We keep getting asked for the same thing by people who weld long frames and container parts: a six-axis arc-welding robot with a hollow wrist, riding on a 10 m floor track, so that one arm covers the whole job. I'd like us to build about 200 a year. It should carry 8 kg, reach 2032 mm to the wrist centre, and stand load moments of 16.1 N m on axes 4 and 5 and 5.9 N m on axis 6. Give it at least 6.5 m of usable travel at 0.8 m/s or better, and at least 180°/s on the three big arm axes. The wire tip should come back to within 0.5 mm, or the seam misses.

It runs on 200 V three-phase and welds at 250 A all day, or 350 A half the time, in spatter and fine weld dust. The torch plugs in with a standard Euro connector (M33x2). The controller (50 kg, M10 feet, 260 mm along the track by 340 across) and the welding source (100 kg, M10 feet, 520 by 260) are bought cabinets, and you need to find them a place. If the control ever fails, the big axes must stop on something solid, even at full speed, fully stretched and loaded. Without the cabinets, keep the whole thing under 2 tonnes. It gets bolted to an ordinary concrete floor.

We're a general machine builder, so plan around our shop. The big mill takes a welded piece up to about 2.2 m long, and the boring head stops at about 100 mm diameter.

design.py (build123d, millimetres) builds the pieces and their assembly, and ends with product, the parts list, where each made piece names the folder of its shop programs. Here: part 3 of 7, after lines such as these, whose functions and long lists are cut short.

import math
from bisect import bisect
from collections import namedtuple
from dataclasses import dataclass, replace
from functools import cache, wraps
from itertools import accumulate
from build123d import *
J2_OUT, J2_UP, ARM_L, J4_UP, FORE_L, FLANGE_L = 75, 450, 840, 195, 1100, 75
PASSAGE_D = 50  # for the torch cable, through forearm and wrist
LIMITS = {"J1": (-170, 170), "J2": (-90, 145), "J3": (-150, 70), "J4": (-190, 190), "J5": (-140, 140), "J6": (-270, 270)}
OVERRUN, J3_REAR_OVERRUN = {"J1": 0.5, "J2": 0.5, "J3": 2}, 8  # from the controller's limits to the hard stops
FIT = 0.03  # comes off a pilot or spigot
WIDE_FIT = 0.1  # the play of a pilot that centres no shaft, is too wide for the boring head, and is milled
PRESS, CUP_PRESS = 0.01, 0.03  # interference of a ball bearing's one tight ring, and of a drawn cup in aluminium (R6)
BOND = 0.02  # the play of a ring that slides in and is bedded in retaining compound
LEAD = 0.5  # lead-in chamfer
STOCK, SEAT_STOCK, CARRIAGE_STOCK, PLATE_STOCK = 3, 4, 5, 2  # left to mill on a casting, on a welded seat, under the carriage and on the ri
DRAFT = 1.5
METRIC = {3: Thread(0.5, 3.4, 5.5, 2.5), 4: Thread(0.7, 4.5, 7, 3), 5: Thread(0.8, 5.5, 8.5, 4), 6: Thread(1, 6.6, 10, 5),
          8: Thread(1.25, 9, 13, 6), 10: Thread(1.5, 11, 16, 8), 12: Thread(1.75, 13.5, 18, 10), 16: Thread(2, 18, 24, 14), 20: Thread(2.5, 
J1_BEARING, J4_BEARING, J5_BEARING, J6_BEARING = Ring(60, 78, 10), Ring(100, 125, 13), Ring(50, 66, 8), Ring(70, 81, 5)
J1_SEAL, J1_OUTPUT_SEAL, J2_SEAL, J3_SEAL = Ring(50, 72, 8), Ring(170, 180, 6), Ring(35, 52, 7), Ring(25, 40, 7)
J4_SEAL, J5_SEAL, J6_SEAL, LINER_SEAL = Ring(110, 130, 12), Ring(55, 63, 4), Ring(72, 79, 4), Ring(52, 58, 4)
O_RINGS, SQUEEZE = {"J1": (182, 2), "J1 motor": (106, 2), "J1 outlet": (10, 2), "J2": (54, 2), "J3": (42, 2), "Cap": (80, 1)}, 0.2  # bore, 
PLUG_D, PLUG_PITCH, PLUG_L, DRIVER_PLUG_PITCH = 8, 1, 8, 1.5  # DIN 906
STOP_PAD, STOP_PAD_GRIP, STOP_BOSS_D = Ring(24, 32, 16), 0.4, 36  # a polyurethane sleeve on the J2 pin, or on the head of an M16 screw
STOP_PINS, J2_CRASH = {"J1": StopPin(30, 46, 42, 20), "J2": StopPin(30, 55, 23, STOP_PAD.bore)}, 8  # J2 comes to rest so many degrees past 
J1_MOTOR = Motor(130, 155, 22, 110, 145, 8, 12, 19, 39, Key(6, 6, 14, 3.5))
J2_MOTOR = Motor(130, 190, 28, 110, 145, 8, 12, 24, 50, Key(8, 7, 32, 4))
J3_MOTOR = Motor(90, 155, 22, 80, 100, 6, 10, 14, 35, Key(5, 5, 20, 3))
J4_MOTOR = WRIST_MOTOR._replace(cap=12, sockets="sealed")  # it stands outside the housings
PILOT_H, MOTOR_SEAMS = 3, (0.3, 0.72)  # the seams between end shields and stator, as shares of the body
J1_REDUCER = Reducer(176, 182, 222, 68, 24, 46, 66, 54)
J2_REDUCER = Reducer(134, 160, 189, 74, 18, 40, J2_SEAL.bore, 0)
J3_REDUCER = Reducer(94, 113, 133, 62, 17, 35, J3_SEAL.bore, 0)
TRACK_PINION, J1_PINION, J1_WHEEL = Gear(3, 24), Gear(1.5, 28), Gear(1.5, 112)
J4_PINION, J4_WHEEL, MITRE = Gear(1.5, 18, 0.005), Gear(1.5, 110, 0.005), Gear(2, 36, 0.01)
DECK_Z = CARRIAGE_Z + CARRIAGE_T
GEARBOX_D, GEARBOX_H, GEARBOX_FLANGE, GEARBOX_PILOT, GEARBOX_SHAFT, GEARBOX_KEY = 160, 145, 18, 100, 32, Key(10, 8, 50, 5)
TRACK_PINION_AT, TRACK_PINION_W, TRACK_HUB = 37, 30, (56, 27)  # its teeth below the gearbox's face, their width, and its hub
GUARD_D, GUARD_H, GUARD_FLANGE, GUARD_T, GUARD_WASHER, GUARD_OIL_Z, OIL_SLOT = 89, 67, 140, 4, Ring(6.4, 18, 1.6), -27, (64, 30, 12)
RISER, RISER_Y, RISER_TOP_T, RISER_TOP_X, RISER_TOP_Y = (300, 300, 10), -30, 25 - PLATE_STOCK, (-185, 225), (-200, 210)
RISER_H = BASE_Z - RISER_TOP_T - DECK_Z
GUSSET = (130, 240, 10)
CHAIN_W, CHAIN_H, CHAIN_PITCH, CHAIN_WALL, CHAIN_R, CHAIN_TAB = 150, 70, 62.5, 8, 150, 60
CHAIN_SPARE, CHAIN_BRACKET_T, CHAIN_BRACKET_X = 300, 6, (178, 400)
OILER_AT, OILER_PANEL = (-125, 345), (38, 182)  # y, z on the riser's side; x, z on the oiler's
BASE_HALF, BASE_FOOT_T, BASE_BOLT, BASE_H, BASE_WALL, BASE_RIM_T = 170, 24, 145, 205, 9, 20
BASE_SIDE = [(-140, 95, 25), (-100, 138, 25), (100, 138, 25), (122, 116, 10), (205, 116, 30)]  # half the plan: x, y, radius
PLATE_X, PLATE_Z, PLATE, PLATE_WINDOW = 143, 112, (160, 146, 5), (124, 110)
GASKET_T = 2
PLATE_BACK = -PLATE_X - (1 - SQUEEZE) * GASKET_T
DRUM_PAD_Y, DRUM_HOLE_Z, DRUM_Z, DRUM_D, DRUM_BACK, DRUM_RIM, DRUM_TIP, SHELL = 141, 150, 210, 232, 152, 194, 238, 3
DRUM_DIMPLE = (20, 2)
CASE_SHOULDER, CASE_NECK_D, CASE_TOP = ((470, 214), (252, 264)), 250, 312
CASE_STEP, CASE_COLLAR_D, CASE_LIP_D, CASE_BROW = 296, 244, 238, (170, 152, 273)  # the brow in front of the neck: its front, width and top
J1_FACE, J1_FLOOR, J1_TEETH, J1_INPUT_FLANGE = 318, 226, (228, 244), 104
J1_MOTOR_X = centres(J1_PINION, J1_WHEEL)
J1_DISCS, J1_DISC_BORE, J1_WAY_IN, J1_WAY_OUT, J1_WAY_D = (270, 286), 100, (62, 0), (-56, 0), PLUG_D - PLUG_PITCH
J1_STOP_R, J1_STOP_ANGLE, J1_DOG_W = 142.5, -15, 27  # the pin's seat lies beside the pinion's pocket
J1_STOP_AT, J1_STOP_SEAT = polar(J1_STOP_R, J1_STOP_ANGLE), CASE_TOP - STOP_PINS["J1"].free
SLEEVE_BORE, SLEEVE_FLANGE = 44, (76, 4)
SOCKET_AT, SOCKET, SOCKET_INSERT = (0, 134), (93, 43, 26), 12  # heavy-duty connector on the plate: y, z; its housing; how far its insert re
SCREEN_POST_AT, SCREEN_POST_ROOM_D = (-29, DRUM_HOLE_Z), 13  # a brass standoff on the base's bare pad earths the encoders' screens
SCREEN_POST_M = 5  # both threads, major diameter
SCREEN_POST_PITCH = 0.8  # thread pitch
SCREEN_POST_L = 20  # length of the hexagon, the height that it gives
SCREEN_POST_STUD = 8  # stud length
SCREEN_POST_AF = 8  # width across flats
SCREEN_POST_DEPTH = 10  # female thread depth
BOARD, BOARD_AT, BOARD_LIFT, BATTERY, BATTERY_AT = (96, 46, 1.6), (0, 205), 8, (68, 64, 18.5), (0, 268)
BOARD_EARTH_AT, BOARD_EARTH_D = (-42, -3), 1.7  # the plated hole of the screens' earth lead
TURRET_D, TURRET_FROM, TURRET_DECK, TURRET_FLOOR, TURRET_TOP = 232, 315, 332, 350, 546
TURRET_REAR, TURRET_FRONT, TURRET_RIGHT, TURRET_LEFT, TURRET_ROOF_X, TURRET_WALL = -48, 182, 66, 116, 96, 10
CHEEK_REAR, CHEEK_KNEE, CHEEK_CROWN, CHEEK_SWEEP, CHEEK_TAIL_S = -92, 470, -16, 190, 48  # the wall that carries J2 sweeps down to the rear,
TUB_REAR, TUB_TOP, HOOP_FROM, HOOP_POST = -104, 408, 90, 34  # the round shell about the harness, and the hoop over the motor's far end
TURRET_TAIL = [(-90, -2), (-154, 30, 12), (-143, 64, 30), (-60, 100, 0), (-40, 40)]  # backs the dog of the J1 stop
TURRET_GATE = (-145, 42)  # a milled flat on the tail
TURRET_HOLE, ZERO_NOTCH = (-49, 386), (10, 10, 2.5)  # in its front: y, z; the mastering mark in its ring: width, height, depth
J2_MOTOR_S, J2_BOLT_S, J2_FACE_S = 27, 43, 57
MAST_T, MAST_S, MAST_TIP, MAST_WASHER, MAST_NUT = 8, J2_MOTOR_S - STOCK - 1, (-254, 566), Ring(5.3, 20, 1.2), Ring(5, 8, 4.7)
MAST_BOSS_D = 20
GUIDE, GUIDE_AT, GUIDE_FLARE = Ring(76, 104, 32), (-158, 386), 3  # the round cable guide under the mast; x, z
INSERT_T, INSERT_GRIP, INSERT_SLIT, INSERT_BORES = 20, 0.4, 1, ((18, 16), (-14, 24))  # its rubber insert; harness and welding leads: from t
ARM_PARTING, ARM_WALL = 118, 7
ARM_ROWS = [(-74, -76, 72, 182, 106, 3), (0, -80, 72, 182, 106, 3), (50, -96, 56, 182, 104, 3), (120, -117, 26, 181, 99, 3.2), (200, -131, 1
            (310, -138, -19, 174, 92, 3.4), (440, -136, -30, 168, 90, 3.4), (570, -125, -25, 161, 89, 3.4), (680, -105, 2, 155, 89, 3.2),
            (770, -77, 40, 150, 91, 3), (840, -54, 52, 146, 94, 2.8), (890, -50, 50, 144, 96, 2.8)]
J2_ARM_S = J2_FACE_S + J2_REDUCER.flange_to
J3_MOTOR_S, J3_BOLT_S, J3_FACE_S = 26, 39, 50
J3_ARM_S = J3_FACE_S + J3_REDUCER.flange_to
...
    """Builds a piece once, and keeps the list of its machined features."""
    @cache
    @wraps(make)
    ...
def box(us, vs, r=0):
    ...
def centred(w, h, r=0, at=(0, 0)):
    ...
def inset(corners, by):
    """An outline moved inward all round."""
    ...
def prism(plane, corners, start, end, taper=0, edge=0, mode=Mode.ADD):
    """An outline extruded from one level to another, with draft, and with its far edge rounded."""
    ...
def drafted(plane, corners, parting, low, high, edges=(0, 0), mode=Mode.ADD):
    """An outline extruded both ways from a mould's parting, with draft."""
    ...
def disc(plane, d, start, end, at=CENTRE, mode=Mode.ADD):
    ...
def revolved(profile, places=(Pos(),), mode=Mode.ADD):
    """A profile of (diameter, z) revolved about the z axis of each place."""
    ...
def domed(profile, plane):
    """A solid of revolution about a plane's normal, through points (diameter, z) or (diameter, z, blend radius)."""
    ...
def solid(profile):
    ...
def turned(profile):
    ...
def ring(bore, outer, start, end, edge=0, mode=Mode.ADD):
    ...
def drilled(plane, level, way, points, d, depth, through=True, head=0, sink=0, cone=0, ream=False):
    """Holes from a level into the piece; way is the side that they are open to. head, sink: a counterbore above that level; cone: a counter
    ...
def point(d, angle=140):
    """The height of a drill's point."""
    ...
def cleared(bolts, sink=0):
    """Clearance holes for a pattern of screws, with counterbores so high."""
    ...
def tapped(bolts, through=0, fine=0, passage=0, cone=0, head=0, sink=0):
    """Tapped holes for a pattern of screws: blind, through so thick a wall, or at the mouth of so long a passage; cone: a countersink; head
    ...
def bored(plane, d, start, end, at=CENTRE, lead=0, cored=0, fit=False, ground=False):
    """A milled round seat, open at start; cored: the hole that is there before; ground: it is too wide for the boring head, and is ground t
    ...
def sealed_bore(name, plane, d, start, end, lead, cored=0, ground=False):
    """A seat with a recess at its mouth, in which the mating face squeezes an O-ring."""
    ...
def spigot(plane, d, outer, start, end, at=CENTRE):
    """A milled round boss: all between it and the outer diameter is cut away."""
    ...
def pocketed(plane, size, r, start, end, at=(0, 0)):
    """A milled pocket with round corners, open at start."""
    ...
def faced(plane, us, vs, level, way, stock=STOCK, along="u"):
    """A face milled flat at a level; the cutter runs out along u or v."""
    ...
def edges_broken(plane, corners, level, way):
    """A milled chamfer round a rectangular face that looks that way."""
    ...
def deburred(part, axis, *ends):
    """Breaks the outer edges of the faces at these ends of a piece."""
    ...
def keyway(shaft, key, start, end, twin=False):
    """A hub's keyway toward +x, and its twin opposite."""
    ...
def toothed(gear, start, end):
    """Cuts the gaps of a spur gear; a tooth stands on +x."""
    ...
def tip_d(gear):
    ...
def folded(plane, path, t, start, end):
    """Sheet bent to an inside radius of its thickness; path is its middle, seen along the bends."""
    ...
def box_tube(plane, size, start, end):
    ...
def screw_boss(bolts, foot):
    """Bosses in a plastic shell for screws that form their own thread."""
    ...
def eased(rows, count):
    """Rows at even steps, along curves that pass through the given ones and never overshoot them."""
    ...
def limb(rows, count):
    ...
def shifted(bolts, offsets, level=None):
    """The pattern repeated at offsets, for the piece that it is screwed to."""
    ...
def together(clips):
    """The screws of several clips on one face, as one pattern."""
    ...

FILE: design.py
@piece
def make_riser():
    with BuildPart() as riser:
        box_tube(UP, RISER, 0, RISER_H)
        tapped(shifted(OILER_BOLTS, [(OILER_AT[0] - RISER_Y, OILER_AT[1] - DECK_Z)], RISER[0] / 2), RISER[2])
        tapped(together(RISER_CLIPS), RISER[2])
    return riser.part


@piece
def make_gusset():
    with BuildPart() as gusset:
        prism(UP, [(12, 0), (GUSSET[0], 0), (GUSSET[0], 20), (20, GUSSET[1]), (0, GUSSET[1]), (0, 12)], 0, GUSSET[2])
    return gusset.part


@piece
def make_riser_top():
    """The base stands on z = 0."""
    with BuildPart() as top:
        prism(UP, box(RISER_TOP_X, RISER_TOP_Y, 20), -RISER_TOP_T, PLATE_STOCK)
        deburred(top, Axis.Z, 0)
        faced(UP, RISER_TOP_X, RISER_TOP_Y, 0, 1, PLATE_STOCK)
        edges_broken(UP, box(RISER_TOP_X, RISER_TOP_Y, 20), 0, 1)
        tapped(BASE_BOLTS, RISER_TOP_T)
        tapped(CHAIN_BRACKET_BOLTS)
    return top.part


@piece
def make_chain_bracket():
    with BuildPart() as bracket:
        prism(UP, box(CHAIN_BRACKET_X, row(CHAIN_W, 2, RISER_Y), 8), 0, CHAIN_BRACKET_T)
        disc(UP, METRIC[8].clear, 0, CHAIN_BRACKET_T, CHAIN_BRACKET_BOLTS.points, CUT)
        tapped(CHAIN_HEAD_BOLTS, CHAIN_BRACKET_T)
        for name in ("head", "source head"):
            tapped(CLIPS[name].bolt, CHAIN_BRACKET_T)
    return bracket.part


@piece
def make_oiler_pump():
    """The oiler's back plate lies on x = 0; its tank's bottom is z = 0."""
    with BuildPart() as pump:
        prism(AHEAD, box((-35, 80), (-24, 220), 5), 0, 4)
        prism(UP, box((4, 124), (-70, 60), 8), 140, 150)
        prism(UP, box((4, 84), (-70, 60), 8), 150, 222, edge=4)
        disc(UP, 12, 150, 192, [(106, 20)])
        disc(AHEAD, 12, 80, 132, [(45, 162)])  # outlet
        prism(SIDE, centred(50, 50, 3, OILER_PANEL), 70, 69, mode=CUT)  # the timer's panel, with its display and keys
        prism(SIDE, centred(34, 14, 1, (OILER_PANEL[0], OILER_PANEL[1] + 10)), 69, 68, mode=CUT)
        disc(SIDE, 8, 69, 70, grid(row(13, 3, OILER_PANEL[0]), [OILER_PANEL[1] - 12]))
        cleared(OILER_BOLTS)
    return pump.part


@piece
def make_oiler_tank():
    with BuildPart() as tank:
        prism(UP, box((8, 122), (-68, 58), 14), 140, 0, 2, 8)
        prism(UP, box((11, 119), (-65, 55), 11), 140, 3, 2, mode=CUT)
        for z in row(20, 5, 70):  # level marks
            prism(SIDE, centred(24, 1.5, at=(40, z)), 69, 67.4 - (140 - z) * math.tan(math.radians(2)), mode=CUT)
    return tank.part


@piece
def make_oiler_cap():
    with BuildPart() as cap:
        revolved(solid([(38, 0), (38, 16, 2)]), [Pos(104, -45, 150)])
    return cap.part


@piece
def make_oiler_gauge():
    with BuildPart() as gauge:
        revolved(solid([(42, 96), (42, 118, 2)]), [spot(AHEAD, (20, 211), 0)])
        disc(UP, 12, 180, 192, [(106, 20)], CUT)
        with BuildSketch(Plane(spot(AHEAD, (20, 211), 118))):  # the dial's ticks
            with PolarLocations(15, 7, -45, 270, endpoint=True):
                Rectangle(4, 0.8)
        extrude(amount=-0.3, mode=CUT)
    return gauge.part


OIL_PORTS = grid(row(20, 2), row(22, 3))


@piece
def make_distributor():
    with BuildPart() as block:
        prism(UP, centred(40, 110, 5), 0, DISTRIBUTOR_BOLTS.grip)
        prism(UP, centred(40, 72, 3), 0, 50, edge=2)
        disc(UP, 10, 50, 62, OIL_PORTS)
        for y in row(22, 2):  # the seams between its metering blocks
            prism(UP, centred(42, 3, at=(0, y)), 46, 50, mode=CUT)
            for x in row(40, 2):
                prism(UP, centred(6, 3, at=(x, y)), DISTRIBUTOR_BOLTS.grip, 50, mode=CUT)
        cleared(DISTRIBUTOR_BOLTS)
    return block.part


def keyed_pinion(gear, shaft, key, width, hub=None):
    length = width + (hub[1] if hub else 0)
    with BuildPart() as pinion:
        turned([(shaft, 0, LEAD), (tip_d(gear), 0, LEAD), (tip_d(gear), width, LEAD), *([(hub[0], width, 1), (hub[0], length, LEAD)] if hub else []), (shaft, length, LEAD)])
        keyway(shaft, key, 0, length)
        toothed(gear, 0, width)
    return pinion.part


@piece
def make_track_pinion():
    return keyed_pinion(TRACK_PINION, GEARBOX_SHAFT, GEARBOX_KEY, TRACK_PINION_W, TRACK_HUB)


GUARD_PORT = spot(AHEAD, (0, GUARD_OIL_Z), GUARD_D / 2 + 10)


@piece
def make_pinion_guard():
    """A cup under the carriage, open toward the rack, with the nozzle that oils the teeth"""
    bore = GUARD_D - 2 * SHELL
    with BuildPart() as guard:
        revolved(solid([(GUARD_D, -GUARD_H, 2), (GUARD_D, -GUARD_T, 2), (GUARD_FLANGE, -GUARD_T), (GUARD_FLANGE, 0), (bore, 0), (bore, SHELL - GUARD_H)]))
        prism(UP, box(row(2 * GUARD_D, 2), (-GUARD_D, -23)), -10, -GUARD_H, mode=CUT)
        disc(Plane(GUARD_PORT), 12, -12, 0)
        revolved(solid([(4.2, 0), (4.2, -10), (2, -11), (2, -15)]), [GUARD_PORT], CUT)
        cleared(GUARD_BOLTS)
    return guard.part


# ---------------------------------------------------------------- base and J1
def on_a_corner(edge, part):
    """Whether the two faces of an edge meet at an angle."""
    a, b = (face.normal_at(edge @ 0.5) for face in part.faces() if any(edge.is_same(other) for other in face.edges()))
    return a.get_angle(b) > 10


def lean(height):
    return height * math.tan(math.radians(DRAFT))


BASE_PLAN = mirrored(BASE_SIDE)
PLATE_PAD, PLATE_PAD_TOP = box((-PLATE_X - 22, -100), row(PLATE[0] + 16, 2), 4), PLATE_Z + PLATE[1] / 2 + 4
BASE_MOUTH = [(-100, -78, 40), (176, -78, 12), (176, 78, 12), (-100, 78, 40)]


@cache
def base_skin():
    with BuildPart() as skin:
        prism(UP, BASE_PLAN, -STOCK, BASE_H + STOCK, DRAFT)
        prism(UP, PLATE_PAD, -STOCK, PLATE_PAD_TOP, DRAFT)
        prism(UP, box(row(124, 2), (-DRUM_PAD_Y - 7, -100), 10), -STOCK, DRUM_HOLE_Z + 40, DRAFT, 4)
        prism(UP, centred(2 * BASE_HALF, 2 * BASE_HALF, 25), -STOCK, BASE_FOOT_T, DRAFT, 3)
    return skin.part


@cache
def base_room():
    """The core, with a print at each end, and one that forms the connector plate's seat and window."""
    with BuildPart() as room:
        prism(UP, PLATE_PAD, -STOCK, PLATE_PAD_TOP, DRAFT)
        prism(UP, box((-BASE_HALF, -PLATE_X), row(2 * BASE_HALF, 2)), BASE_FOOT_T, BASE_H, mode=Mode.INTERSECT)
        prism(AHEAD, centred(*PLATE_WINDOW, 12, (0, PLATE_Z)), -PLATE_X, -PLATE_X + 25)
        drafted(UP, inset(BASE_PLAN, BASE_WALL), -STOCK, -40, BASE_H - BASE_RIM_T, (0, 6))
        prism(UP, BASE_MOUTH, BASE_H - BASE_RIM_T - 5, BASE_H + 35, DRAFT)
    return room.part


@piece
def make_base():
    with BuildPart() as base:
        add(base_skin())
        add(base_room(), mode=CUT)
        faced(UP, (-BASE_HALF, BASE_SIDE[-1][0]), row(2 * BASE_HALF, 2), 0, -1)
        faced(UP, (BASE_SIDE[0][0], BASE_SIDE[-1][0]), row(2 * BASE_SIDE[1][1], 2), BASE_H, 1)
        faced(SIDE, row(128, 2), row(84, 2, DRUM_HOLE_Z), DRUM_PAD_Y, 1, 4)
        bored(SIDE, 30, DRUM_PAD_Y, DRUM_PAD_Y - 20, [(0, DRUM_HOLE_Z)], LEAD)
        drilled(UP, BASE_FOOT_T - 2, 1, BASE_BOLTS.points, METRIC[16].clear, BASE_FOOT_T - 2, head=34, sink=3)
        tapped(CASE_BOLTS, BASE_RIM_T + 2)
        drilled(UP, BASE_H, 1, CASE_DOWELS, CASE_DOWEL[0], CASE_DOWEL[1] / 2, through=False, ream=True)
        tapped(PLATE_BOLTS)
        tapped(DRUM_BOLTS)
        tapped(SCREEN_POST_THREAD, cone=SCREEN_POST_M + 0.5)
    return base.part


CASE_DOWELS, CASE_DOWEL = grid([0], row(224, 2)), (8, 20)


@cache
def gear_case_casting():
    with BuildPart() as case:
        prism(UP, inset(BASE_PLAN, lean(BASE_H)), BASE_H - STOCK, CASE_TOP + STOCK, DRAFT)
        revolved(solid([(CASE_SHOULDER[0][0], BASE_H - STOCK), CASE_SHOULDER[0], (*CASE_SHOULDER[1], 5), (CASE_NECK_D, CASE_STEP), (CASE_COLLAR_D, CASE_STEP + 2),
                        (CASE_COLLAR_D - 1, CASE_TOP - STOCK), (CASE_LIP_D, CASE_TOP), (CASE_LIP_D - 2 * lean(STOCK), CASE_TOP + STOCK)]), mode=Mode.INTERSECT)
        prism(UP, box((0, CASE_BROW[0]), row(CASE_BROW[1], 2), 30), CASE_SHOULDER[0][1], CASE_BROW[2], DRAFT, 3)
        seat = J1_CASE_BOLTS.level + STOCK
        revolved(solid([(J1_REDUCER.outer - 4, CASE_TOP + STOCK), (J1_REDUCER.outer - 7, seat, 3), (J1_REDUCER.body - 8, seat), (J1_REDUCER.body - 12, J1_FLOOR + STOCK, 3)]), mode=CUT)
    return case.part


@piece
def make_gear_case():
    seat, motor_floor = J1_CASE_BOLTS.level, BASE_H + PILOT_H + (1 - SQUEEZE) * O_RINGS["J1 motor"][1]
    with BuildPart() as case:
        add(gear_case_casting())
        faced(UP, (BASE_SIDE[0][0], BASE_SIDE[-1][0]), row(2 * BASE_SIDE[1][1], 2), BASE_H, -1)
        faced(UP, row(CASE_NECK_D, 2), row(CASE_NECK_D, 2), CASE_TOP, 1)
        bored(UP, J1_REDUCER.outer + 4, CASE_TOP, seat, cored=J1_REDUCER.body - 10)
        sealed_bore("J1", UP, J1_REDUCER.body, seat, J1_FLOOR, 1, J1_REDUCER.body - 10, ground=True)
        bored(UP, J1_BEARING.outer + BOND, J1_FLOOR, J1_FLOOR - J1_BEARING.width, lead=LEAD, fit=True)
        bored(UP, J1_SEAL.outer, J1_FLOOR - J1_BEARING.width, BASE_H, lead=LEAD, fit=True)
        bored(UP, J1_MOTOR.pilot, BASE_H, motor_floor, [(J1_MOTOR_X, 0)], LEAD, ground=True)
        bored(UP, tip_d(J1_PINION) + 5, motor_floor, J1_TEETH[1] + 16, [(J1_MOTOR_X, 0)])
        tapped(J1_CASE_BOLTS)
        tapped(J1_MOTOR_BOLTS)
        bored(UP, STOP_PINS["J1"].d + 3, CASE_BROW[2], J1_STOP_SEAT, [J1_STOP_AT])
        bored(UP, STOP_PINS["J1"].d, J1_STOP_SEAT, J1_STOP_SEAT - STOP_PINS["J1"].seat, [J1_STOP_AT], LEAD, fit=True)
        tapped(PLUGS["J1 inlet"], fine=PLUG_PITCH, passage=45)
        tapped(BRACKET_BOLTS.on(Plane(spot(UP, (0, 0), BASE_H, -1))))
        cleared(CASE_BOLTS, 43)
        revolved(solid([(CLAMPING_SEAT[0], 0), CLAMPING_SEAT, (1, CLAMPING_SEAT[1] + point(CLAMPING_SEAT[0] - 1, 118))]), [Pos(*p, BASE_H) for p in CASE_BOLTS.points], CUT)
        drilled(UP, BASE_H, -1, CASE_DOWELS, CASE_DOWEL[0], CASE_DOWEL[1] / 2 + 1, through=False, ream=True)
    return case.part


@piece
def make_j1_pinion():
    return keyed_pinion(J1_PINION, J1_MOTOR.shaft, J1_MOTOR.key, J1_TEETH[1] - J1_TEETH[0] + 2)


@piece
def make_j1_wheel():
    low, (start, end) = J1_FLOOR - J1_BEARING.width, J1_TEETH
    with BuildPart() as wheel:
        turned([(J1_REDUCER.bore, low), (J1_BEARING.bore + PRESS, low, LEAD), (J1_BEARING.bore + PRESS, J1_FLOOR), (66, J1_FLOOR), (66, start), (tip_d(J1_WHEEL), start, LEAD), (tip_d(J1_WHEEL), end, LEAD),
                (112, end), (112, end + 3), (J1_INPUT_FLANGE + FIT, end + 3, LEAD), (J1_INPUT_FLANGE + FIT, end), (J1_REDUCER.bore, end)])
        toothed(J1_WHEEL, start, end)
        cleared(J1_WHEEL_BOLTS, end - start - J1_WHEEL_BOLTS.grip)
    return wheel.part


@piece
def make_j1_sleeve():
    top = J1_FACE + SLEEVE_FLANGE[1]
    with BuildPart() as sleeve:
        turned([(SLEEVE_BORE, BASE_H - 3, 1), (J1_SEAL.bore, BASE_H - 3, 1), (J1_SEAL.bore, J1_FACE - 5), (J1_REDUCER.bore - FIT, J1_FACE - 5, LEAD), (J1_REDUCER.bore - FIT, J1_FACE),
                (SLEEVE_FLANGE[0], J1_FACE), (SLEEVE_FLANGE[0], top, LEAD), (SLEEVE_BORE, top, 2)])
        cleared(SLEEVE_BOLTS)
    return sleeve.part


@piece
def make_harness_bracket():
    """One hangs under the J1 sleeve and one stands over it: the harness twists between them"""
    (leg, toe), half = BRACKET_Y, BRACKET_T / 2
    with BuildPart() as bracket:
        folded(AHEAD, [(toe, half), (leg + half, half), (leg + half, BRACKET_H)], BRACKET_T, *BRACKET_X)
        cleared(BRACKET_BOLTS)
        tapped(BRACKET_CLIP.bolt, BRACKET_T)
    return bracket.part


@piece
def make_plate_gasket():
    with BuildPart() as gasket:
        prism(UP, centred(*PLATE[:2], 8, (0, PLATE_Z)), 0, GASKET_T)
        prism(UP, centred(*PLATE_WINDOW, 12, (0, PLATE_Z)), 0, GASKET_T, mode=CUT)
        disc(UP, METRIC[PLATE_BOLTS.d].clear, 0, GASKET_T, PLATE_BOLTS.points, CUT)
    return gasket.part


@piece
def make_connector_plate():
    faces = (PLATE_BACK - PLATE[2], PLATE_BACK)
    with BuildPart() as plate:
        prism(AHEAD, centred(*PLATE[:2], 8, (0, PLATE_Z)), *faces)
        prism(AHEAD, centred(SOCKET[0] - 11, SOCKET[1] - 8, 2, SOCKET_AT), *faces, mode=CUT)
        disc(AHEAD, METRIC[PLATE_BOLTS.d].clear, *faces, PLATE_BOLTS.points, CUT)
        tapped(SOCKET_BOLTS, PLATE[2])
        tapped(replace(EARTH_BOLT, way=-1), PLATE[2])
    return plate.part


@piece
def make_socket():
    """A bulkhead housing of size 16B, with holes on 103 x 32 and an insert of 72 poles with a leading PE contact."""
    seat = SOCKET_BOLTS.level
    with BuildPart() as socket:
        prism(AHEAD, centred(SOCKET[0] + 20, SOCKET[1], 4, SOCKET_AT), seat, seat - SOCKET_BOLTS.grip)
        prism(AHEAD, centred(*SOCKET[:2], 5, SOCKET_AT), seat, seat - SOCKET[2])
        prism(AHEAD, centred(SOCKET[0] - 12, SOCKET[1] - 12, 2, SOCKET_AT), seat, seat + SOCKET_INSERT)
        prism(AHEAD, centred(SOCKET[0] - 12, SOCKET[1] - 12, 2, SOCKET_AT), seat - SOCKET[2], seat - SOCKET[2] + 12, mode=CUT)
        cleared(SOCKET_BOLTS)
    return socket.part


HOOD_L, HOOD_GLAND_D, HOOD_GLAND_L = 70, 44, 24  # an EMC gland for two cables, which grips their screens all round
HOOD_GLAND_AT = (SOCKET_BOLTS.level - SOCKET[2] - 42, SOCKET_AT[1])


@piece
def make_hood():
    seat = SOCKET_BOLTS.level - SOCKET[2]
    with BuildPart() as hood:
        prism(AHEAD, centred(*SOCKET[:2], 8, SOCKET_AT), seat, seat - HOOD_L, 2, 4)
        prism(AHEAD, centred(SOCKET[0] - 12, SOCKET[1] - 12, 2, SOCKET_AT), seat, seat + 12)
        disc(SIDE, HOOD_GLAND_D, -SOCKET[0] / 2 - HOOD_GLAND_L, 4 - SOCKET[0] / 2, [HOOD_GLAND_AT])
        for way in (1, -1):  # locking levers
            prism(UP, box((seat - 14, seat + 14), row(60, 2), 4), SOCKET_AT[1] + way * SOCKET[1] / 2, SOCKET_AT[1] + way * (SOCKET[1] / 2 + 3))
            prism(UP, box((seat - 12, seat - 2), row(40, 2)), SOCKET_AT[1], SOCKET_AT[1] + way * (SOCKET[1] / 2 + 1))
    return hood.part


@piece
def make_drum():
    """The round cowl on the base's side."""
    centre, floor = [spot(SIDE, (0, DRUM_Z), 0)], DRUM_BACK + SHELL
    with BuildPart() as drum:
        revolved(solid([(DRUM_D, DRUM_BACK, 10), (DRUM_D, DRUM_RIM)]), centre)
        prism(SIDE, centred(84, 56, 10, (0, DRUM_HOLE_Z)), DRUM_PAD_Y, DRUM_BACK)
        revolved(solid([(DRUM_D - 2 * SHELL, floor, 8), (DRUM_D - 2 * SHELL, DRUM_RIM)]), centre, CUT)
        prism(SIDE, centred(84 - 2 * SHELL, 56 - 2 * SHELL, 7, (0, DRUM_HOLE_Z)), DRUM_PAD_Y + DRUM_BOLTS.grip, floor, mode=CUT)
        disc(SIDE, 28, DRUM_PAD_Y, floor, [(0, DRUM_HOLE_Z)], CUT)
        disc(SIDE, SCREEN_POST_ROOM_D, DRUM_PAD_Y, floor, [SCREEN_POST_AT], CUT)
        screw_boss(LID_BOLTS, floor + 6)
        screw_boss(BOARD_BOLTS, floor)
        screw_boss(BATTERY_BOLTS, floor)
        cleared(DRUM_BOLTS)
    return drum.part


def make_screen_post_standoff():
    up, down = (Align.CENTER, Align.CENTER, Align.MIN), (Align.CENTER, Align.CENTER, Align.MAX)
    with BuildPart() as standoff:
        Cylinder(0.59 * SCREEN_POST_AF, SCREEN_POST_L, align=up)
        chamfer(standoff.edges().filter_by(GeomType.CIRCLE), 0.08 * SCREEN_POST_AF)  # turned ends, which cut the hexagon's corners
        with BuildSketch():
            RegularPolygon(SCREEN_POST_AF / 2, 6, major_radius=False, rotation=30)
        extrude(amount=SCREEN_POST_L, mode=Mode.INTERSECT)
        with Locations((0, 0, SCREEN_POST_L)):
            Cylinder(SCREEN_POST_M / 2, SCREEN_POST_DEPTH, align=down, mode=Mode.SUBTRACT)  # female thread, at its major diameter
        Cylinder(SCREEN_POST_M / 2 - 0.65 * SCREEN_POST_PITCH, 1.5 * SCREEN_POST_PITCH, align=down)  # undercut
        with Locations((0, 0, -1.5 * SCREEN_POST_PITCH)):
            Cylinder(SCREEN_POST_M / 2, SCREEN_POST_STUD - 1.5 * SCREEN_POST_PITCH, align=down)  # stud
        chamfer(standoff.edges().group_by(Axis.Z)[0], 0.6 * SCREEN_POST_PITCH)
    return standoff.part


def dome(wall):
    r, high = DRUM_D / 2 - wall, DRUM_TIP - DRUM_RIM - wall
    with BuildPart(mode=Mode.PRIVATE) as shape:
        with BuildSketch(Plane.XZ):
            with BuildLine():
                Polyline((0, high), (0, 0), (r, 0), (r, 6))
                Spline((r, 6), (0.85 * r, 0.5 * high), (0.5 * r, 0.85 * high), (0, high), tangents=[(0, 1), (-1, 0)])
            make_face()
        revolve(axis=Axis.Z)
    return spot(SIDE, (0, DRUM_Z), DRUM_RIM) * shape.part


@piece
def make_drum_lid():
    with BuildPart() as lid:
        add(dome(0))
        add(dome(SHELL), mode=CUT)
        disc(SIDE, DRUM_DIMPLE[0] + 2 * SHELL, DRUM_TIP - DRUM_DIMPLE[1] - SHELL, DRUM_TIP - DRUM_DIMPLE[1], [(0, DRUM_Z)])
        disc(SIDE, DRUM_DIMPLE[0], DRUM_TIP - DRUM_DIMPLE[1], DRUM_TIP + 1, [(0, DRUM_Z)], CUT)
        disc(SIDE, 14, DRUM_RIM, DRUM_RIM + 11, LID_BOLTS.points)
        disc(SIDE, 9, DRUM_RIM + LID_BOLTS.grip, DRUM_TIP, LID_BOLTS.points, CUT)
        disc(SIDE, 4.8, DRUM_RIM, DRUM_TIP, LID_BOLTS.points, CUT)
    return lid.part


@piece
def make_board():
    with BuildPart() as board:
        prism(UP, centred(*BOARD[:2]), 0, BOARD[2])
        disc(UP, 3.2, 0, BOARD[2], [(u - BOARD_AT[0], v - BOARD_AT[1]) for u, v in BOARD_BOLTS.points], CUT)
        disc(UP, BOARD_EARTH_D, 0, BOARD[2], [BOARD_EARTH_AT], CUT)
    return board.part


@piece
def make_battery():
    with BuildPart() as battery:
        prism(UP, centred(*BATTERY[:2], 3), 0, BATTERY[2], edge=1.5)
        prism(UP, centred(BATTERY[0] + 20, 12, 4), 0, BATTERY_BOLTS.grip)
        disc(UP, 3.2, 0, BATTERY_BOLTS.grip, [(u - BATTERY_AT[0], 0) for u, _ in BATTERY_BOLTS.points], CUT)
    return battery.part


# ---------------------------------------------------------------- turret
TUB_PLAN = [(60, 4 - TURRET_RIGHT), (60, TURRET_LEFT - 8), (TUB_REAR, TURRET_LEFT - 8, 100), (TUB_REAR, 4 - TURRET_RIGHT, 66)]


def turret_side(*rear):
    """The turret seen along J2, with that way down from its top at the rear."""
    return [(TURRET_FRONT, TURRET_DECK), (TURRET_FRONT - lean(TURRET_TOP - TURRET_DECK), TURRET_TOP, 40), *rear]


def stop_saddle():
    """A saddle under the J2 reducer, on whose two slopes the arm's pin lands in an overrun."""
    with BuildPart(mode=Mode.PRIVATE) as saddle:
        prism(UP, [(-66, -J2_BOLT_S), (-58, -J2_DOG_S - STOP_PAD.width - 1, 14), (TURRET_FRONT - 1, -J2_DOG_S - STOP_PAD.width - 1, 8), (TURRET_FRONT - 1, -J2_BOLT_S)], TURRET_DECK, J2_UP, DRAFT)
        disc(J2_PLANE, J2_SADDLE_D, 0, TURRET_D, mode=CUT)
        for limit in LIMITS["J2"]:
            side = math.copysign(1, limit)
            slope = Plane(J2_PLANE.location * turn(J2_DOG_ANGLE - limit - side * OVERRUN["J2"]))
            prism(slope, box((0, TURRET_D), (-side * STOP_PAD.outer / 2, side * TURRET_D)), 0, TURRET_D, mode=CUT)
        fillet([edge for edge in saddle.edges().filter_by(Axis.Y) if abs(math.hypot(edge.center().X - J2_OUT, edge.center().Z - J2_UP) - J2_SADDLE_D / 2) < 0.1], 4)
        prism(UP, box((-19, 32), (-TURRET_D, 6 - TURRET_RIGHT), 8), J2_UP - 50, TURRET_DECK, DRAFT, mode=CUT)  # over two screws of J1
    add(saddle.part)


@cache
def turret_skin():
    dog, rim, inner = J1_DOG_W / 2 + lean(TURRET_DECK - CASE_TOP - STOP_PAD.width), TURRET_D / 2, 10 - J2_MOTOR_S
    with BuildPart() as hood:
        prism(SIDE, turret_side((TURRET_REAR + lean(TURRET_TOP - TURRET_DECK), TURRET_TOP, 32), (TURRET_REAR, TURRET_DECK)), -TURRET_LEFT - 1, 0)
        prism(UP, box((CHEEK_REAR, TURRET_FRONT + 20), (-20, TURRET_LEFT)), TURRET_DECK, TURRET_TOP + 1, DRAFT, mode=Mode.INTERSECT)
    with BuildPart() as skin:
        prism(SIDE, turret_side((CHEEK_CROWN, TURRET_TOP, CHEEK_SWEEP), (CHEEK_REAR + lean(CHEEK_KNEE - TURRET_DECK), CHEEK_KNEE, 50), (CHEEK_REAR, TURRET_DECK)), 0, TURRET_RIGHT + 1)
        curl = [(TURRET_FRONT + 20, -TURRET_RIGHT), (TURRET_FRONT + 20, 20), (CHEEK_REAR - 10, 20), (CHEEK_REAR - 10, -CHEEK_TAIL_S), (TURRET_REAR, -TURRET_RIGHT, 220)]
        prism(UP, curl, TURRET_DECK, TURRET_TOP + 1, DRAFT, mode=Mode.INTERSECT)
        fillet([edge for edge in skin.edges() if edge.center().Z > TURRET_DECK + 1 and edge.bounding_box().max.Y < inner and on_a_corner(edge, skin.part)], 10)
        add(hood.part)
        prism(UP, TUB_PLAN, TURRET_DECK, TUB_TOP, DRAFT, 6)
        prism(UP, TURRET_TAIL, TURRET_DECK, TURRET_FLOOR - 2, DRAFT, 6)
        stop_saddle()
        revolved(solid([(TURRET_D - 2, TURRET_FROM - STOCK), (TURRET_D, TURRET_DECK), (TURRET_D - 50, TURRET_FLOOR - 4)]))
        prism(Plane(turn(J1_STOP_ANGLE)), mirrored([(3 - DRUM_BACK, dog, 3), (-10 - rim, dog, 6), (12 - rim, dog + 22, 0)]), TURRET_DECK, TURRET_FROM + 1, DRAFT)  # the dog that meets the J1 pin
    return skin.part

@cache
def turret_room():
    """The core: the motor's pocket, open to the left, and the well behind it, open to the rear and the top."""
    front, roof, wall = TURRET_FRONT - TURRET_WALL, TURRET_TOP - TURRET_WALL, STOCK - J2_MOTOR_S
    rear, slant = TURRET_REAR + HOOP_POST, lean(roof - TURRET_DECK)
    with BuildPart() as room:
        prism(SIDE, [(rear, TURRET_FLOOR, 8), (front, TURRET_FLOOR, 8), (front - slant, roof, 30), (rear + slant, roof, 22)], -wall, -TURRET_LEFT - 5)
        prism(UP, [(0, wall), (0, HOOP_FROM), (TUB_REAR + 12, HOOP_FROM, 88), (TUB_REAR + 12, wall, 6)], TURRET_FLOOR, TUB_TOP + 5)
        prism(UP, [(TURRET_ROOF_X, wall, 16), (TURRET_ROOF_X, HOOP_FROM, 70), (TUB_REAR, HOOP_FROM, 88), (TUB_REAR, wall)], TUB_TOP, TURRET_TOP + 5)
        prism(UP, [(TURRET_FRONT, -TURRET_RIGHT), (TURRET_FRONT, TURRET_D), (TURRET_REAR - 2, TURRET_D), (TURRET_REAR - 2, HOOP_FROM - 10), (CHEEK_REAR - 1, 20, 40), (CHEEK_REAR - 1, -TURRET_RIGHT)], TURRET_DECK, TURRET_TOP + 5, mode=Mode.INTERSECT)
        disc(SIDE, MAST_BOSS_D, MAST_S - STOCK, J2_MOTOR_S, MAST_BOLTS.points, CUT)
    return room.part


@piece
def make_turret():
    bore, cord = O_RINGS["J1 outlet"]
    with BuildPart() as turret:
        add(turret_skin())
        add(turret_room(), mode=CUT)
        faced(UP, row(TURRET_D, 2), row(TURRET_D, 2), TURRET_FROM, -1)
        faced(SIDE, (TURRET_REAR - 5, TURRET_FRONT), (TURRET_FROM - STOCK, TURRET_TOP), 5 - TURRET_LEFT, -1, 5)
        bored(UP, J1_REDUCER.output + WIDE_FIT, TURRET_FROM, J1_FACE, lead=LEAD, fit=True)
        bored(UP, SLEEVE_FLANGE[0] + 4, J1_FACE, J1_FACE + 10)
        bored(UP, SLEEVE_BORE + 2, J1_FACE + 10, TURRET_FLOOR + 1)
        bored(UP, bore + 2 * cord, J1_FACE, J1_FACE + (1 - SQUEEZE) * cord, [J1_WAY_OUT])
        tapped(PLUGS["J1 outlet"], fine=PLUG_PITCH, passage=TURRET_FLOOR - J1_FACE)
        bored(J2_PLANE, J2_REDUCER.body + 6, TURRET_RIGHT, J2_FACE_S + 3)
        bored(J2_PLANE, J2_REDUCER.output, J2_FACE_S + 3, J2_FACE_S, lead=LEAD, ground=True)
        sealed_bore("J2", J2_PLANE, J2_SEAL.outer, J2_FACE_S, J2_FACE_S - J2_SEAL.width - 1, LEAD)
        bored(J2_PLANE, J2_SEAL.outer - 8, J2_FACE_S - J2_SEAL.width - 1, J2_BOLT_S - 1)
        pocketed(J2_PLANE, (J2_MOTOR.side + 6, J2_MOTOR.side + 6), 12, J2_MOTOR_S - STOCK, J2_MOTOR_S)
        bored(J2_PLANE, J2_MOTOR.pilot, J2_MOTOR_S, J2_BOLT_S, lead=LEAD, ground=True)
        cleared(J2_OUTPUT_BOLTS.on(J2_PLANE))
        tapped(J2_MOTOR_BOLTS.on(J2_PLANE))
        cleared(J1_OUTPUT_BOLTS, TURRET_FLOOR + 1 - J1_FACE - J1_OUTPUT_BOLTS.grip)
        pocketed(UP, (28, 70), 12, TURRET_FLOOR, TURRET_DECK - 1, (TURRET_GATE[0] - 14, TURRET_GATE[1]))  # takes the gate off
        pocketed(SIDE, (ZERO_NOTCH[0], 2 * ZERO_NOTCH[1]), 3, TURRET_D / 2, TURRET_D / 2 - ZERO_NOTCH[2], (0, TURRET_FROM))
        tapped(MAST_BOLTS, head=MAST_BOSS_D + 4, sink=STOCK)
        tapped(Bolts(AHEAD, TURRET_FRONT - 1, 1, (TURRET_HOLE,), 8, 12, 0))  # for the user's brackets
        tapped(BRACKET_BOLTS.on(UP.offset(TURRET_FLOOR)))
    return turret.part


@piece
def make_mast():
    """The black arm behind the turret that carries the wire conduit at its tip, and the cable guide under its root."""
    x, z = MAST_TIP
    with BuildPart() as mast:
        prism(SIDE, [(-165, 420, 4), (-132, 410, 4), (-112, 418, 10), (-54, 418, 10), (-54, 474, 10), (-100, 502, 30), (x - 8, z + 24, 12), (x - 28, z - 4, 12), (-176, 446, 30), (-178, 422, 4)], MAST_S - MAST_T, MAST_S)
        deburred(mast, Axis.Y, 0, -1)
        disc(SIDE, GUIDE.bore + 2, MAST_S - MAST_T, MAST_S, [GUIDE_AT], CUT)
        disc(SIDE, 7, MAST_S - MAST_T, MAST_S, MAST_BOLTS.points, CUT)
        drilled(SIDE, MAST_S, 1, [MAST_TIP], METRIC[MAST_NUT.bore].clear, MAST_T)
        cleared(GUIDE_BOLTS.on(GUIDE_PLANE))
    return mast.part


@piece
def make_cable_guide():
    """The ring through which harness and welding leads leave the turret. Their plugs pass its bore before the insert goes in."""
    bore, outer, width = GUIDE
    with BuildPart() as guide:
        turned([(bore, -width / 2, GUIDE_FLARE), (outer, -width / 2, GUIDE_FLARE), (outer, width / 2, GUIDE_FLARE), (bore, width / 2, GUIDE_FLARE)])
        tapped(GUIDE_BOLTS)
        tapped(INSERT_BOLT, (outer - bore) / 2 + 1)
    return guide.part


@piece
def make_guide_insert():
    """It is slit to each bore, is opened over the cables, and grips them once it is pushed into the ring."""
    with BuildPart() as insert:
        disc(UP, GUIDE.bore + INSERT_GRIP, -INSERT_T / 2, INSERT_T / 2)
        for x, d in INSERT_BORES:
            disc(UP, d, -INSERT_T / 2, INSERT_T / 2, [(x, 0)], CUT)
            prism(UP, box(row(INSERT_SLIT, 2, x), (0, math.copysign(GUIDE.bore, x))), -INSERT_T / 2, INSERT_T / 2, mode=CUT)
    return insert.part


# ---------------------------------------------------------------- upper arm
def arm_rows(wall=0):
    """The arm's sections, closed by a dome at each end; with a wall, those of its hollow."""
    rows = [(z, back + 1.05 * wall, front - 1.05 * wall, outer - wall, inner + wall, n) for z, back, front, outer, inner, n in ARM_ROWS]
    ends = []
    for (z, back, front, outer, inner, n), beside in ((rows[0], rows[1]), (rows[-1], rows[-2])):
        z += math.copysign(wall, beside[0] - z)
        x, depth = (back + front) / 2, 0.9 * (beside[0] - z)
        ends.append([(z + depth * (1 - math.sqrt(1 - f * f)), x + (back - x) * f, x + (front - x) * f, ARM_PARTING + (outer - ARM_PARTING) * f ** 0.6, ARM_PARTING + (inner - ARM_PARTING) * f ** 0.6, n)
                     for f in (0.2, 0.35, 0.5, 0.65, 0.8, 0.9, 0.97, 1)])
    return [*ends[0], *rows[1:-1], *ends[1][::-1]]


ARM_WINDOW, ARM_WINDOW_PAD = (30, 66), (48, 106)


def ring_relief(wall=0):
    """A hollow in the arm's inner side, which clears the turret's ring while the J2 pin bends on its rear stop"""
    turret, gap = (Pos(J2_OUT, 0, J2_UP) * Rot(0, LIMITS["J2"][0] - J2_CRASH, 0)).inverse(), 1 + wall
    with BuildPart(mode=Mode.PRIVATE) as relief:
        domed([(TURRET_D + 2 * gap, BASE_H), (TURRET_D + 2 * gap, TURRET_DECK + gap, 3 + wall), (TURRET_D - 50, TURRET_FLOOR - 3 + 1.5 * gap)], Plane(turret))
    add(relief.part, mode=CUT)


@cache
def arm_skin():
    with BuildPart() as skin:
        add(limb(arm_rows(), 48))
        domed(SHOULDER_HUB, SIDE)
        domed(ELBOW_HUB, J3_PLANE)
        ring_relief()
        revolved(solid([(STOP_BOSS_D - 3, J3_ARM_S - 2), (STOP_BOSS_D, ARM_PARTING - 4)]), [spot(J3_PLANE, J3_FRONT_STOP, 0)])
        drafted(J3_PLANE, J3_SWELL, ARM_PARTING, J3_ARM_S - 2, J3_SWELL_S, (0, 10))
        for at in ARM_WINDOWS:
            prism(SIDE, centred(ARM_WINDOW_PAD[0] + 4, ARM_WINDOW_PAD[1] + 4, 22, at), ARM_WINDOW_S + 16, ARM_WINDOW_S - 2, 5)
        for z, back in ARM_CLAMPS:
            drafted(SIDE, box((-back - 2, -back + 26), row(26, 2, z), 4), ARM_PARTING, ARM_PARTING - 14, ARM_PARTING + 26, (3, 3))
    return skin.part


@cache
def arm_room():
    """The core, with its prints through both hubs and both windows."""
    with BuildPart() as room:
        add(limb(arm_rows(ARM_WALL), 48))
        ring_relief(ARM_WALL)
        revolved(solid([(J2_DOG_BOSS_D - 2 * lean(abs(s - ARM_PARTING)), s) for s in (J2_ARM_S, ARM_PARTING, ARM_ROWS[0][3])]), [spot(SIDE, J2_DOG_AT, 0)], CUT)  # metal for the J2 pin, from wall to wall
        revolved(solid([(STOP_BOSS_D - 3, J3_ARM_S), (STOP_BOSS_D - 5, J3_ARM_S + 24, 2)]), [spot(J3_PLANE, J3_FRONT_STOP, 0)], CUT)  # metal for J3's front stop
        for unit, plane, seat in ((J2_REDUCER, SIDE, J2_ARM_S), (J3_REDUCER, J3_PLANE, J3_ARM_S)):
            revolved(solid([(unit.outer + 4, seat), (unit.outer + 2, seat + 20, 2)]), [plane.location], CUT)  # metal for the reducer's screws
            revolved(solid([(unit.body - 10, seat - 35), (unit.body - 7, seat - STOCK), (unit.body - 7, seat + unit.length - unit.flange_to, 4)]), [plane.location])
        for at in ARM_WINDOWS:
            prism(SIDE, centred(ARM_WINDOW[0] + 2, ARM_WINDOW[1] + 2, 14, at), ARM_PARTING - 3, ARM_WINDOW_S - 25, 2)
    return room.part


@piece
def make_upper_arm():
    with BuildPart() as arm:
        add(arm_skin())
        add(arm_room(), mode=CUT)
        for unit, plane, seat, bolts in ((J2_REDUCER, SIDE, J2_ARM_S, J2_CASE_BOLTS), (J3_REDUCER, J3_PLANE, J3_ARM_S, J3_CASE_BOLTS)):
            bored(plane, unit.outer + 12, seat - STOCK, seat, cored=unit.body - 10)
            bored(plane, unit.body + WIDE_FIT, seat, seat + unit.length - unit.flange_to + 2.5, lead=1, cored=unit.body - 70, fit=True)
            tapped(bolts.on(plane))
        for at in ARM_WINDOWS:
            pocketed(SIDE, (ARM_WINDOW_PAD[0] + 6, ARM_WINDOW_PAD[1] + 6), 12, ARM_WINDOW_S - 2, ARM_WINDOW_S, at)
        tapped(WINDOW_BOLTS, 16)
        bored(SIDE, J2_DOG_ROOM_D, J2_ARM_S, J2_DOG_SEAT, [J2_DOG_AT])
        bored(SIDE, STOP_PINS["J2"].d, J2_DOG_SEAT, J2_DOG_SEAT + STOP_PINS["J2"].seat, [J2_DOG_AT], LEAD, fit=True)
        bored(J3_PLANE, STOP_BOSS_D, J3_ARM_S - STOCK, J3_ARM_S, J3_STOP_BOLTS.points)
        tapped(replace(J3_STOP_BOLTS, points=(J3_REAR_STOP,)))
        tapped(replace(J3_STOP_BOLTS, points=(J3_FRONT_STOP,)), J3_STOP_BOLTS.length + 1)
        for bolts in ARM_CLAMP_BOLTS:
            pocketed(AHEAD, (64, 40), 12, bolts.level - STOCK - 1, bolts.level, bolts.points[0])
            tapped(bolts, 20)
    return arm.part


@piece
def make_window_cover():
    with BuildPart() as cover:
        prism(UP, centred(*ARM_WINDOW_PAD, 20), 0, WINDOW_BOLTS.grip)
        disc(UP, METRIC[4].clear, 0, WINDOW_BOLTS.grip, [(0, z - ARM_WINDOWS[0][1]) for _, z in WINDOW_BOLTS.points[:2]], CUT)
    return cover.part


# ---------------------------------------------------------------- elbow and J4
J3_POCKET = centred(106, 106, 28)
NECK_POCKET = [(64, -70, 0), (240, -70, 0), (240, 84, 0), (193, 84, 5), (193, 55, 8), (64, 50, 8)]
NECK_CLIP_BOSS_D, ELBOW_BOSS_S = 16, 66
ELBOW_BOSS, ELBOW_BOSS_HOLES = (140, 40), ((133, 32), (147, 48))
CREST, CREST_HALF = [(100, 80), (100, 103), (178, 109, 20), (246, 89), (246, 80)], 24  # the flat along the gear case's top: x, and height over J4


def neck_section(x0, z0, x1, z1, inner, ridge, outer, left, wall):
    """Two rounded halves that lean in from the parting."""
    across = Vector(x1 - x0, 0, z1 - z0)
    plane, a, b, edges = Plane((x0, 0, z0), across, across.cross(Vector(0, 1, 0))), wall, across.length - wall, []
    for near, middle, far, nose in ((wall - inner, wall - ridge, wall - outer, 24 - wall), (*3 * [2 * ELBOW_RIGHT if wall else left], 6 if wall else 16)):
        crest = a + NECK_RIDGE * (b - a)
        poles = [(a, 0), (a + 1, 0.4 * near), (a + 2, 0.8 * near), (a + 3, near), (a + 14, near), (crest - 25, middle), (crest, middle),
                 (b - 3 - nose, (middle + 2 * far) / 3), (b - 3, far), (b - 1.5, far / 2), (b, 0)]
        edges.append(plane * Edge.make_bspline(poles, [0, 0, 0, *range(9), 8, 8, 8], 3))
    return Wire(edges)


def neck(wall=0):
    """The elbow's neck; with a wall, its hollow, which runs out to the left."""
    return Solid.make_loft([neck_section(*each, wall) for each in eased(NECK_ROWS, 20)])


@cache
def elbow_skin():
    pinion_z = J4_UP - J4_DROP
    with BuildPart() as skin:
        domed(GEAR_CASE, J4_PLANE)
        revolved(solid([(56, J4_REAR - 2), (72, J4_REAR + 6), (72, 186, 8)]), [spot(AHEAD, (0, pinion_z), 0)])
        drafted(SIDE, box((100, J4_REAR + 20), (J4_UP + J4_TAB[1], 160), 4), 0, -J4_TAB[0] - 1, J4_TAB[0] + 1)
        drafted(SIDE.shift_origin((0, 0, J4_UP)), CREST, 0, -CREST_HALF, CREST_HALF)
        drafted(SIDE, box((J4_REAR - 5, J4_FRONT + 5), (0, 2 * J4_UP)), 0, -120, 120, mode=Mode.INTERSECT)
        add(neck())
        domed([(2 * (ELBOW_R - lean(ELBOW_LEFT)), -ELBOW_LEFT - 1, 3), (2 * ELBOW_R, 0), (2 * (ELBOW_R - lean(ELBOW_RIGHT)), ELBOW_RIGHT - STOCK, 3)], SIDE)
        revolved(solid([(J3_DOG_BOSS_D + 8, ELBOW_RIGHT - 4), (J3_DOG_BOSS_D, J3_DOG_S + 2)]), [spot(SIDE, J3_FRONT_DOG, 0)])
        revolved(solid([(J3_DOG_BOSS_D + 2 * lean(J3_DOG_S), 0), (J3_DOG_BOSS_D, J3_DOG_S + 2)]), [spot(SIDE, J3_REAR_DOG, 0)])  # on the neck's edge, so it runs down to the parting
        revolved(solid([(NECK_CLIP_BOSS_D, CLIPS["far neck"].bolt.level), (NECK_CLIP_BOSS_D + 4, 0), (NECK_CLIP_BOSS_D, CLIPS["neck"].bolt.level)]), [spot(SIDE, CLIPS["neck"].bolt.points[0], 0)])
        with BuildSketch(SIDE.offset(ELBOW_RIGHT - 3)):
            with Locations(ELBOW_BOSS):
                SlotOverall(48, 26, rotation=49)
        extrude(amount=ELBOW_BOSS_S - ELBOW_RIGHT + 3, taper=10)
    return skin.part


@cache
def elbow_rooms():
    """The cores with their prints: gear case, motor pocket, and the pocket in the neck."""
    with BuildPart() as gears:
        revolved(solid([(J4_CHAMBER - 8, 90), (J4_CHAMBER - 8, J4_FLOOR - STOCK, 4), (112, J4_FLOOR - STOCK), (112, 186), (186, 186, 4), (172, 210, 4), (112, 210), (112, J4_FRONT + 45)]), [J4_PLANE.location])
        disc(J4_PLANE, GEARHEAD_D - 6, 90, J4_FLOOR - STOCK - 1, [(0, -J4_DROP)])
        drafted(SIDE, box((90, J4_FRONT + 40), (0, 2 * J4_UP)), 0, -120, 120, mode=Mode.INTERSECT)
    with BuildPart() as motor:
        drafted(SIDE, J3_POCKET, -ELBOW_LEFT, -ELBOW_LEFT - 45, J3_MOTOR_S - STOCK)
    with BuildPart() as hollow:
        add(neck(NECK_WALL))
        drafted(SIDE, NECK_POCKET, 0, -ELBOW_LEFT - 60, 2 * ELBOW_RIGHT, mode=Mode.INTERSECT)
        for x, z in J3_DOG_BOLTS.points:
            prism(SIDE, centred(56, 30, 12, (x - 13, z)), ELBOW_RIGHT, J3_DOG_S - 32, DRAFT, mode=CUT)  # metal for the stop screws
        drafted(Plane(CLIPS["neck"].bolt.seat() * turn(-40) * Pos(0, 0, -CLIPS["neck"].bolt.level)), box((-11, 40), row(22, 2), 10), 0, -100, 100, mode=CUT)  # and for the clips'
    return [gears.part, motor.part, hollow.part]


J4_SEAT_X = J4_FRONT - J4_SEAL.width - 1  # the front bearing's outer face
J4_BEARINGS_X = (J4_FLOOR, J4_SEAT_X - J4_BEARING.width)


@piece
def make_elbow():
    with BuildPart() as elbow:
        add(elbow_skin())
        add(elbow_rooms(), mode=CUT)
        faced(J4_PLANE, row(216, 2), (J4_TAB[1] - 0.5, 108), J4_REAR, -1, 5)
        faced(J4_PLANE, row(184, 2), row(184, 2), J4_FRONT, 1, 5)
        bored(J4_PLANE, J4_CHAMBER + WIDE_FIT, J4_REAR, J4_FLOOR, lead=LEAD, cored=108, fit=True)
        bored(J4_PLANE, J4_BEARING.outer + BOND, J4_FLOOR, J4_FLOOR + J4_BEARING.width, lead=LEAD, cored=108, fit=True)
        drilled(J4_PLANE, J4_FLOOR, -1, [(0, -J4_DROP)], 20, 7, through=False, head=GEARHEAD_D + 2, sink=J4_FLOOR - J4_REAR)
        bored(J4_PLANE, J4_SEAL.outer, J4_FRONT, J4_SEAT_X, lead=1, cored=108, fit=True)
        bored(J4_PLANE, J4_BEARING.outer + BOND, J4_SEAT_X, J4_SEAT_X - J4_BEARING.width, lead=LEAD, cored=108, fit=True)
        bored(J4_PLANE, J4_BEARING.outer - 7, J4_SEAT_X - J4_BEARING.width, J4_FLOOR + J4_BEARING.width - 1, cored=108)
        tapped(J4_COVER_BOLTS.on(J4_PLANE))
        drilled(J4_PLANE, J4_REAR, -1, J4_DOWELS, DOWEL[0], DOWEL[1] - J4_DOWEL_OUT, through=False, ream=True)
        tapped(STRUT_BOLTS)
        bored(SIDE, J3_REDUCER.outer + 8, ELBOW_RIGHT + 1, J3_FACE_S + 3)
        bored(SIDE, J3_REDUCER.output, J3_FACE_S + 3, J3_FACE_S, lead=LEAD, fit=True)
        sealed_bore("J3", SIDE, J3_SEAL.outer, J3_FACE_S, J3_FACE_S - J3_SEAL.width - 1, LEAD)
        bored(SIDE, J3_SEAL.outer - 8, J3_FACE_S - J3_SEAL.width - 1, J3_BOLT_S - 1)
        tapped(Bolts(SIDE, ELBOW_BOSS_S, 1, ELBOW_BOSS_HOLES, 5, 5, 0))  # for the user's brackets
        pocketed(SIDE, (J3_MOTOR.side + 4, J3_MOTOR.side + 4), 16, J3_MOTOR_S - STOCK - 8, J3_MOTOR_S)
        bored(SIDE, J3_MOTOR.pilot, J3_MOTOR_S, J3_BOLT_S, lead=LEAD, fit=True)
        cleared(J3_OUTPUT_BOLTS.on(SIDE))
        tapped(J3_MOTOR_BOLTS.on(SIDE))
        bored(SIDE, J3_DOG_BOSS_D + 6, J3_DOG_S + 2, J3_DOG_S, J3_DOG_BOLTS.points)
        tapped(J3_DOG_BOLTS)
        for angle in RIM_HOLES:
            tapped(Bolts(Plane(J4_PLANE.location * turn(angle) * AHEAD.location), RIM_HOLES_R, 1, ((0, RIM_HOLES_X),), 3, 4, 0))
        tapped(CLIPS["neck"].bolt)
        tapped(CLIPS["far neck"].bolt)
    return elbow.part


@piece
def make_stop_pin(joint):
    """The mouth of its seat is z = 0. It is bedded in retaining compound, and is warmed and drawn out after a crash"""
    d, seat, free, neck = STOP_PINS[joint]
    with BuildPart() as pin:
        turned(solid([(d - FIT, -seat, 1), (d - FIT, free, 1), (neck, free), (neck, free + STOP_PAD.width, LEAD)]))
    return pin.part


@piece
def make_stop_pad():
    """Changed, with its pin or screw, after a crash"""
    with BuildPart() as pad:
        ring(STOP_PAD.bore - STOP_PAD_GRIP, STOP_PAD.outer, 0, STOP_PAD.width)
    return pad.part


def j4_cover_plan():
    with BuildSketch(UP.offset(J4_COVER_FACE), mode=Mode.PRIVATE) as plan:
        Circle(J4_COVER_D / 2)
        with Locations((0, J4_TAB[1] / 2)):
            RectangleRounded(2 * J4_TAB[0], -J4_TAB[1], 4)
        fillet([v for v in plan.vertices() if abs(abs(v.X) - J4_TAB[0]) < 0.01 and v.Y > J4_TAB[1] + 10], 12)
    return plan.sketch


@piece
def make_j4_cover():
    """Its seal runs on the wheel's collar, and keeps the gears' grease from the wires inside."""
    with BuildPart() as cover:
        extrude(j4_cover_plan(), J4_COVER_T + J4_COVER_PILOT)
        spigot(UP, J4_CHAMBER - FIT, 300, J4_REAR + J4_COVER_PILOT, J4_REAR)
        bored(UP, J4_SEAL.outer, J4_REAR + J4_COVER_PILOT, J4_REAR, lead=1, fit=True)
        bored(UP, J4_LINER_FLANGE + 0.2, J4_REAR, J4_REAR - 2)
        bored(UP, PASSAGE_D + 5, J4_REAR - 2, J4_COVER_FACE, lead=LEAD)
        bored(UP, ECCENTRIC_D, J4_REAR + J4_COVER_PILOT, J4_COVER_FACE, [(-ECCENTRICITY, -J4_DROP)], fit=True)
        tapped(GLAND_THREAD, J4_COVER_T - 2, GLAND_PITCH)
        tapped(ECCENTRIC_BOLT, J4_COVER_T - 2)
        drilled(UP, J4_REAR, 1, J4_DOWELS, DOWEL[0], J4_DOWEL_OUT + LEAD, through=False, ream=True)
        cleared(J4_COVER_BOLTS)
        drilled(UP, J4_COVER_FACE, -1, [(y, z - J4_UP) for y, z in STRUT_POINTS], METRIC[6].clear, J4_COVER_T)
        tapped(replace(J4_MOTOR_BOLTS, points=J4_MOTOR_BOLTS.points[:2]))
        tapped(replace(J4_MOTOR_BOLTS, points=J4_MOTOR_BOLTS.points[2:]), J4_COVER_T)
        tapped(PLUGS["J4"], fine=PLUG_PITCH, passage=J4_COVER_T + J4_COVER_PILOT + 4)
    return cover.part


@piece
def make_j4_eccentric():
    """The gearhead's seat. With the motor's screws slack, its lever is swung above the motor until the pinion runs without play.
    Those screws then clamp its collar, and the one in its slot keeps the setting while the motor is off"""
    (collar, t), (root, tip) = ECCENTRIC_COLLAR, ECCENTRIC_LEVER
    end = ECCENTRIC_T - t
    with BuildPart() as bush:
        disc(UP, collar, -t, end)
        prism(UP, [root, (*tip, 4), (-tip[0], tip[1], 4), (-root[0], root[1])], -t, end)
        spigot(UP, ECCENTRIC_D - FIT, 2 * math.hypot(*tip), end, 0)
        bored(UP, J4_MOTOR.pilot, end, -t, [(ECCENTRICITY, 0)], fit=True)
        pocketed(UP, ECCENTRIC_SLOT, ECCENTRIC_SLOT[1] / 2, 0, -t, (0, ECCENTRIC_LOCK_R - 0.7))  # midway up the arc that the screw takes in it
    return bush.part

@piece
def make_j4_liner():
    """Stands still in the wheel and the spindle, and keeps the wrist motors' wires off their bores and screws"""
    seat, neck, end, d, wall = J4_REAR - 2, J4_TEETH[0] - 6, RING_X[1], J4_BORE - 1.2, 2 * J4_LINER_WALL
    with BuildPart() as liner:
        revolved([(J4_LINER_MOUTH - wall, seat), (J4_LINER_FLANGE, seat), (J4_LINER_FLANGE, J4_REAR), (J4_LINER_MOUTH, J4_REAR), (d, neck), (d, end),
                  (d - wall, end, LEAD), (d - wall, neck - 1), (J4_LINER_MOUTH - wall, J4_REAR - 1)])
    return liner.part


@piece
def make_j4_pinion():
    return keyed_pinion(J4_PINION, GEARHEAD_SHAFT, GEARHEAD_KEY, J4_TEETH[1] - J4_TEETH[0] + 2)
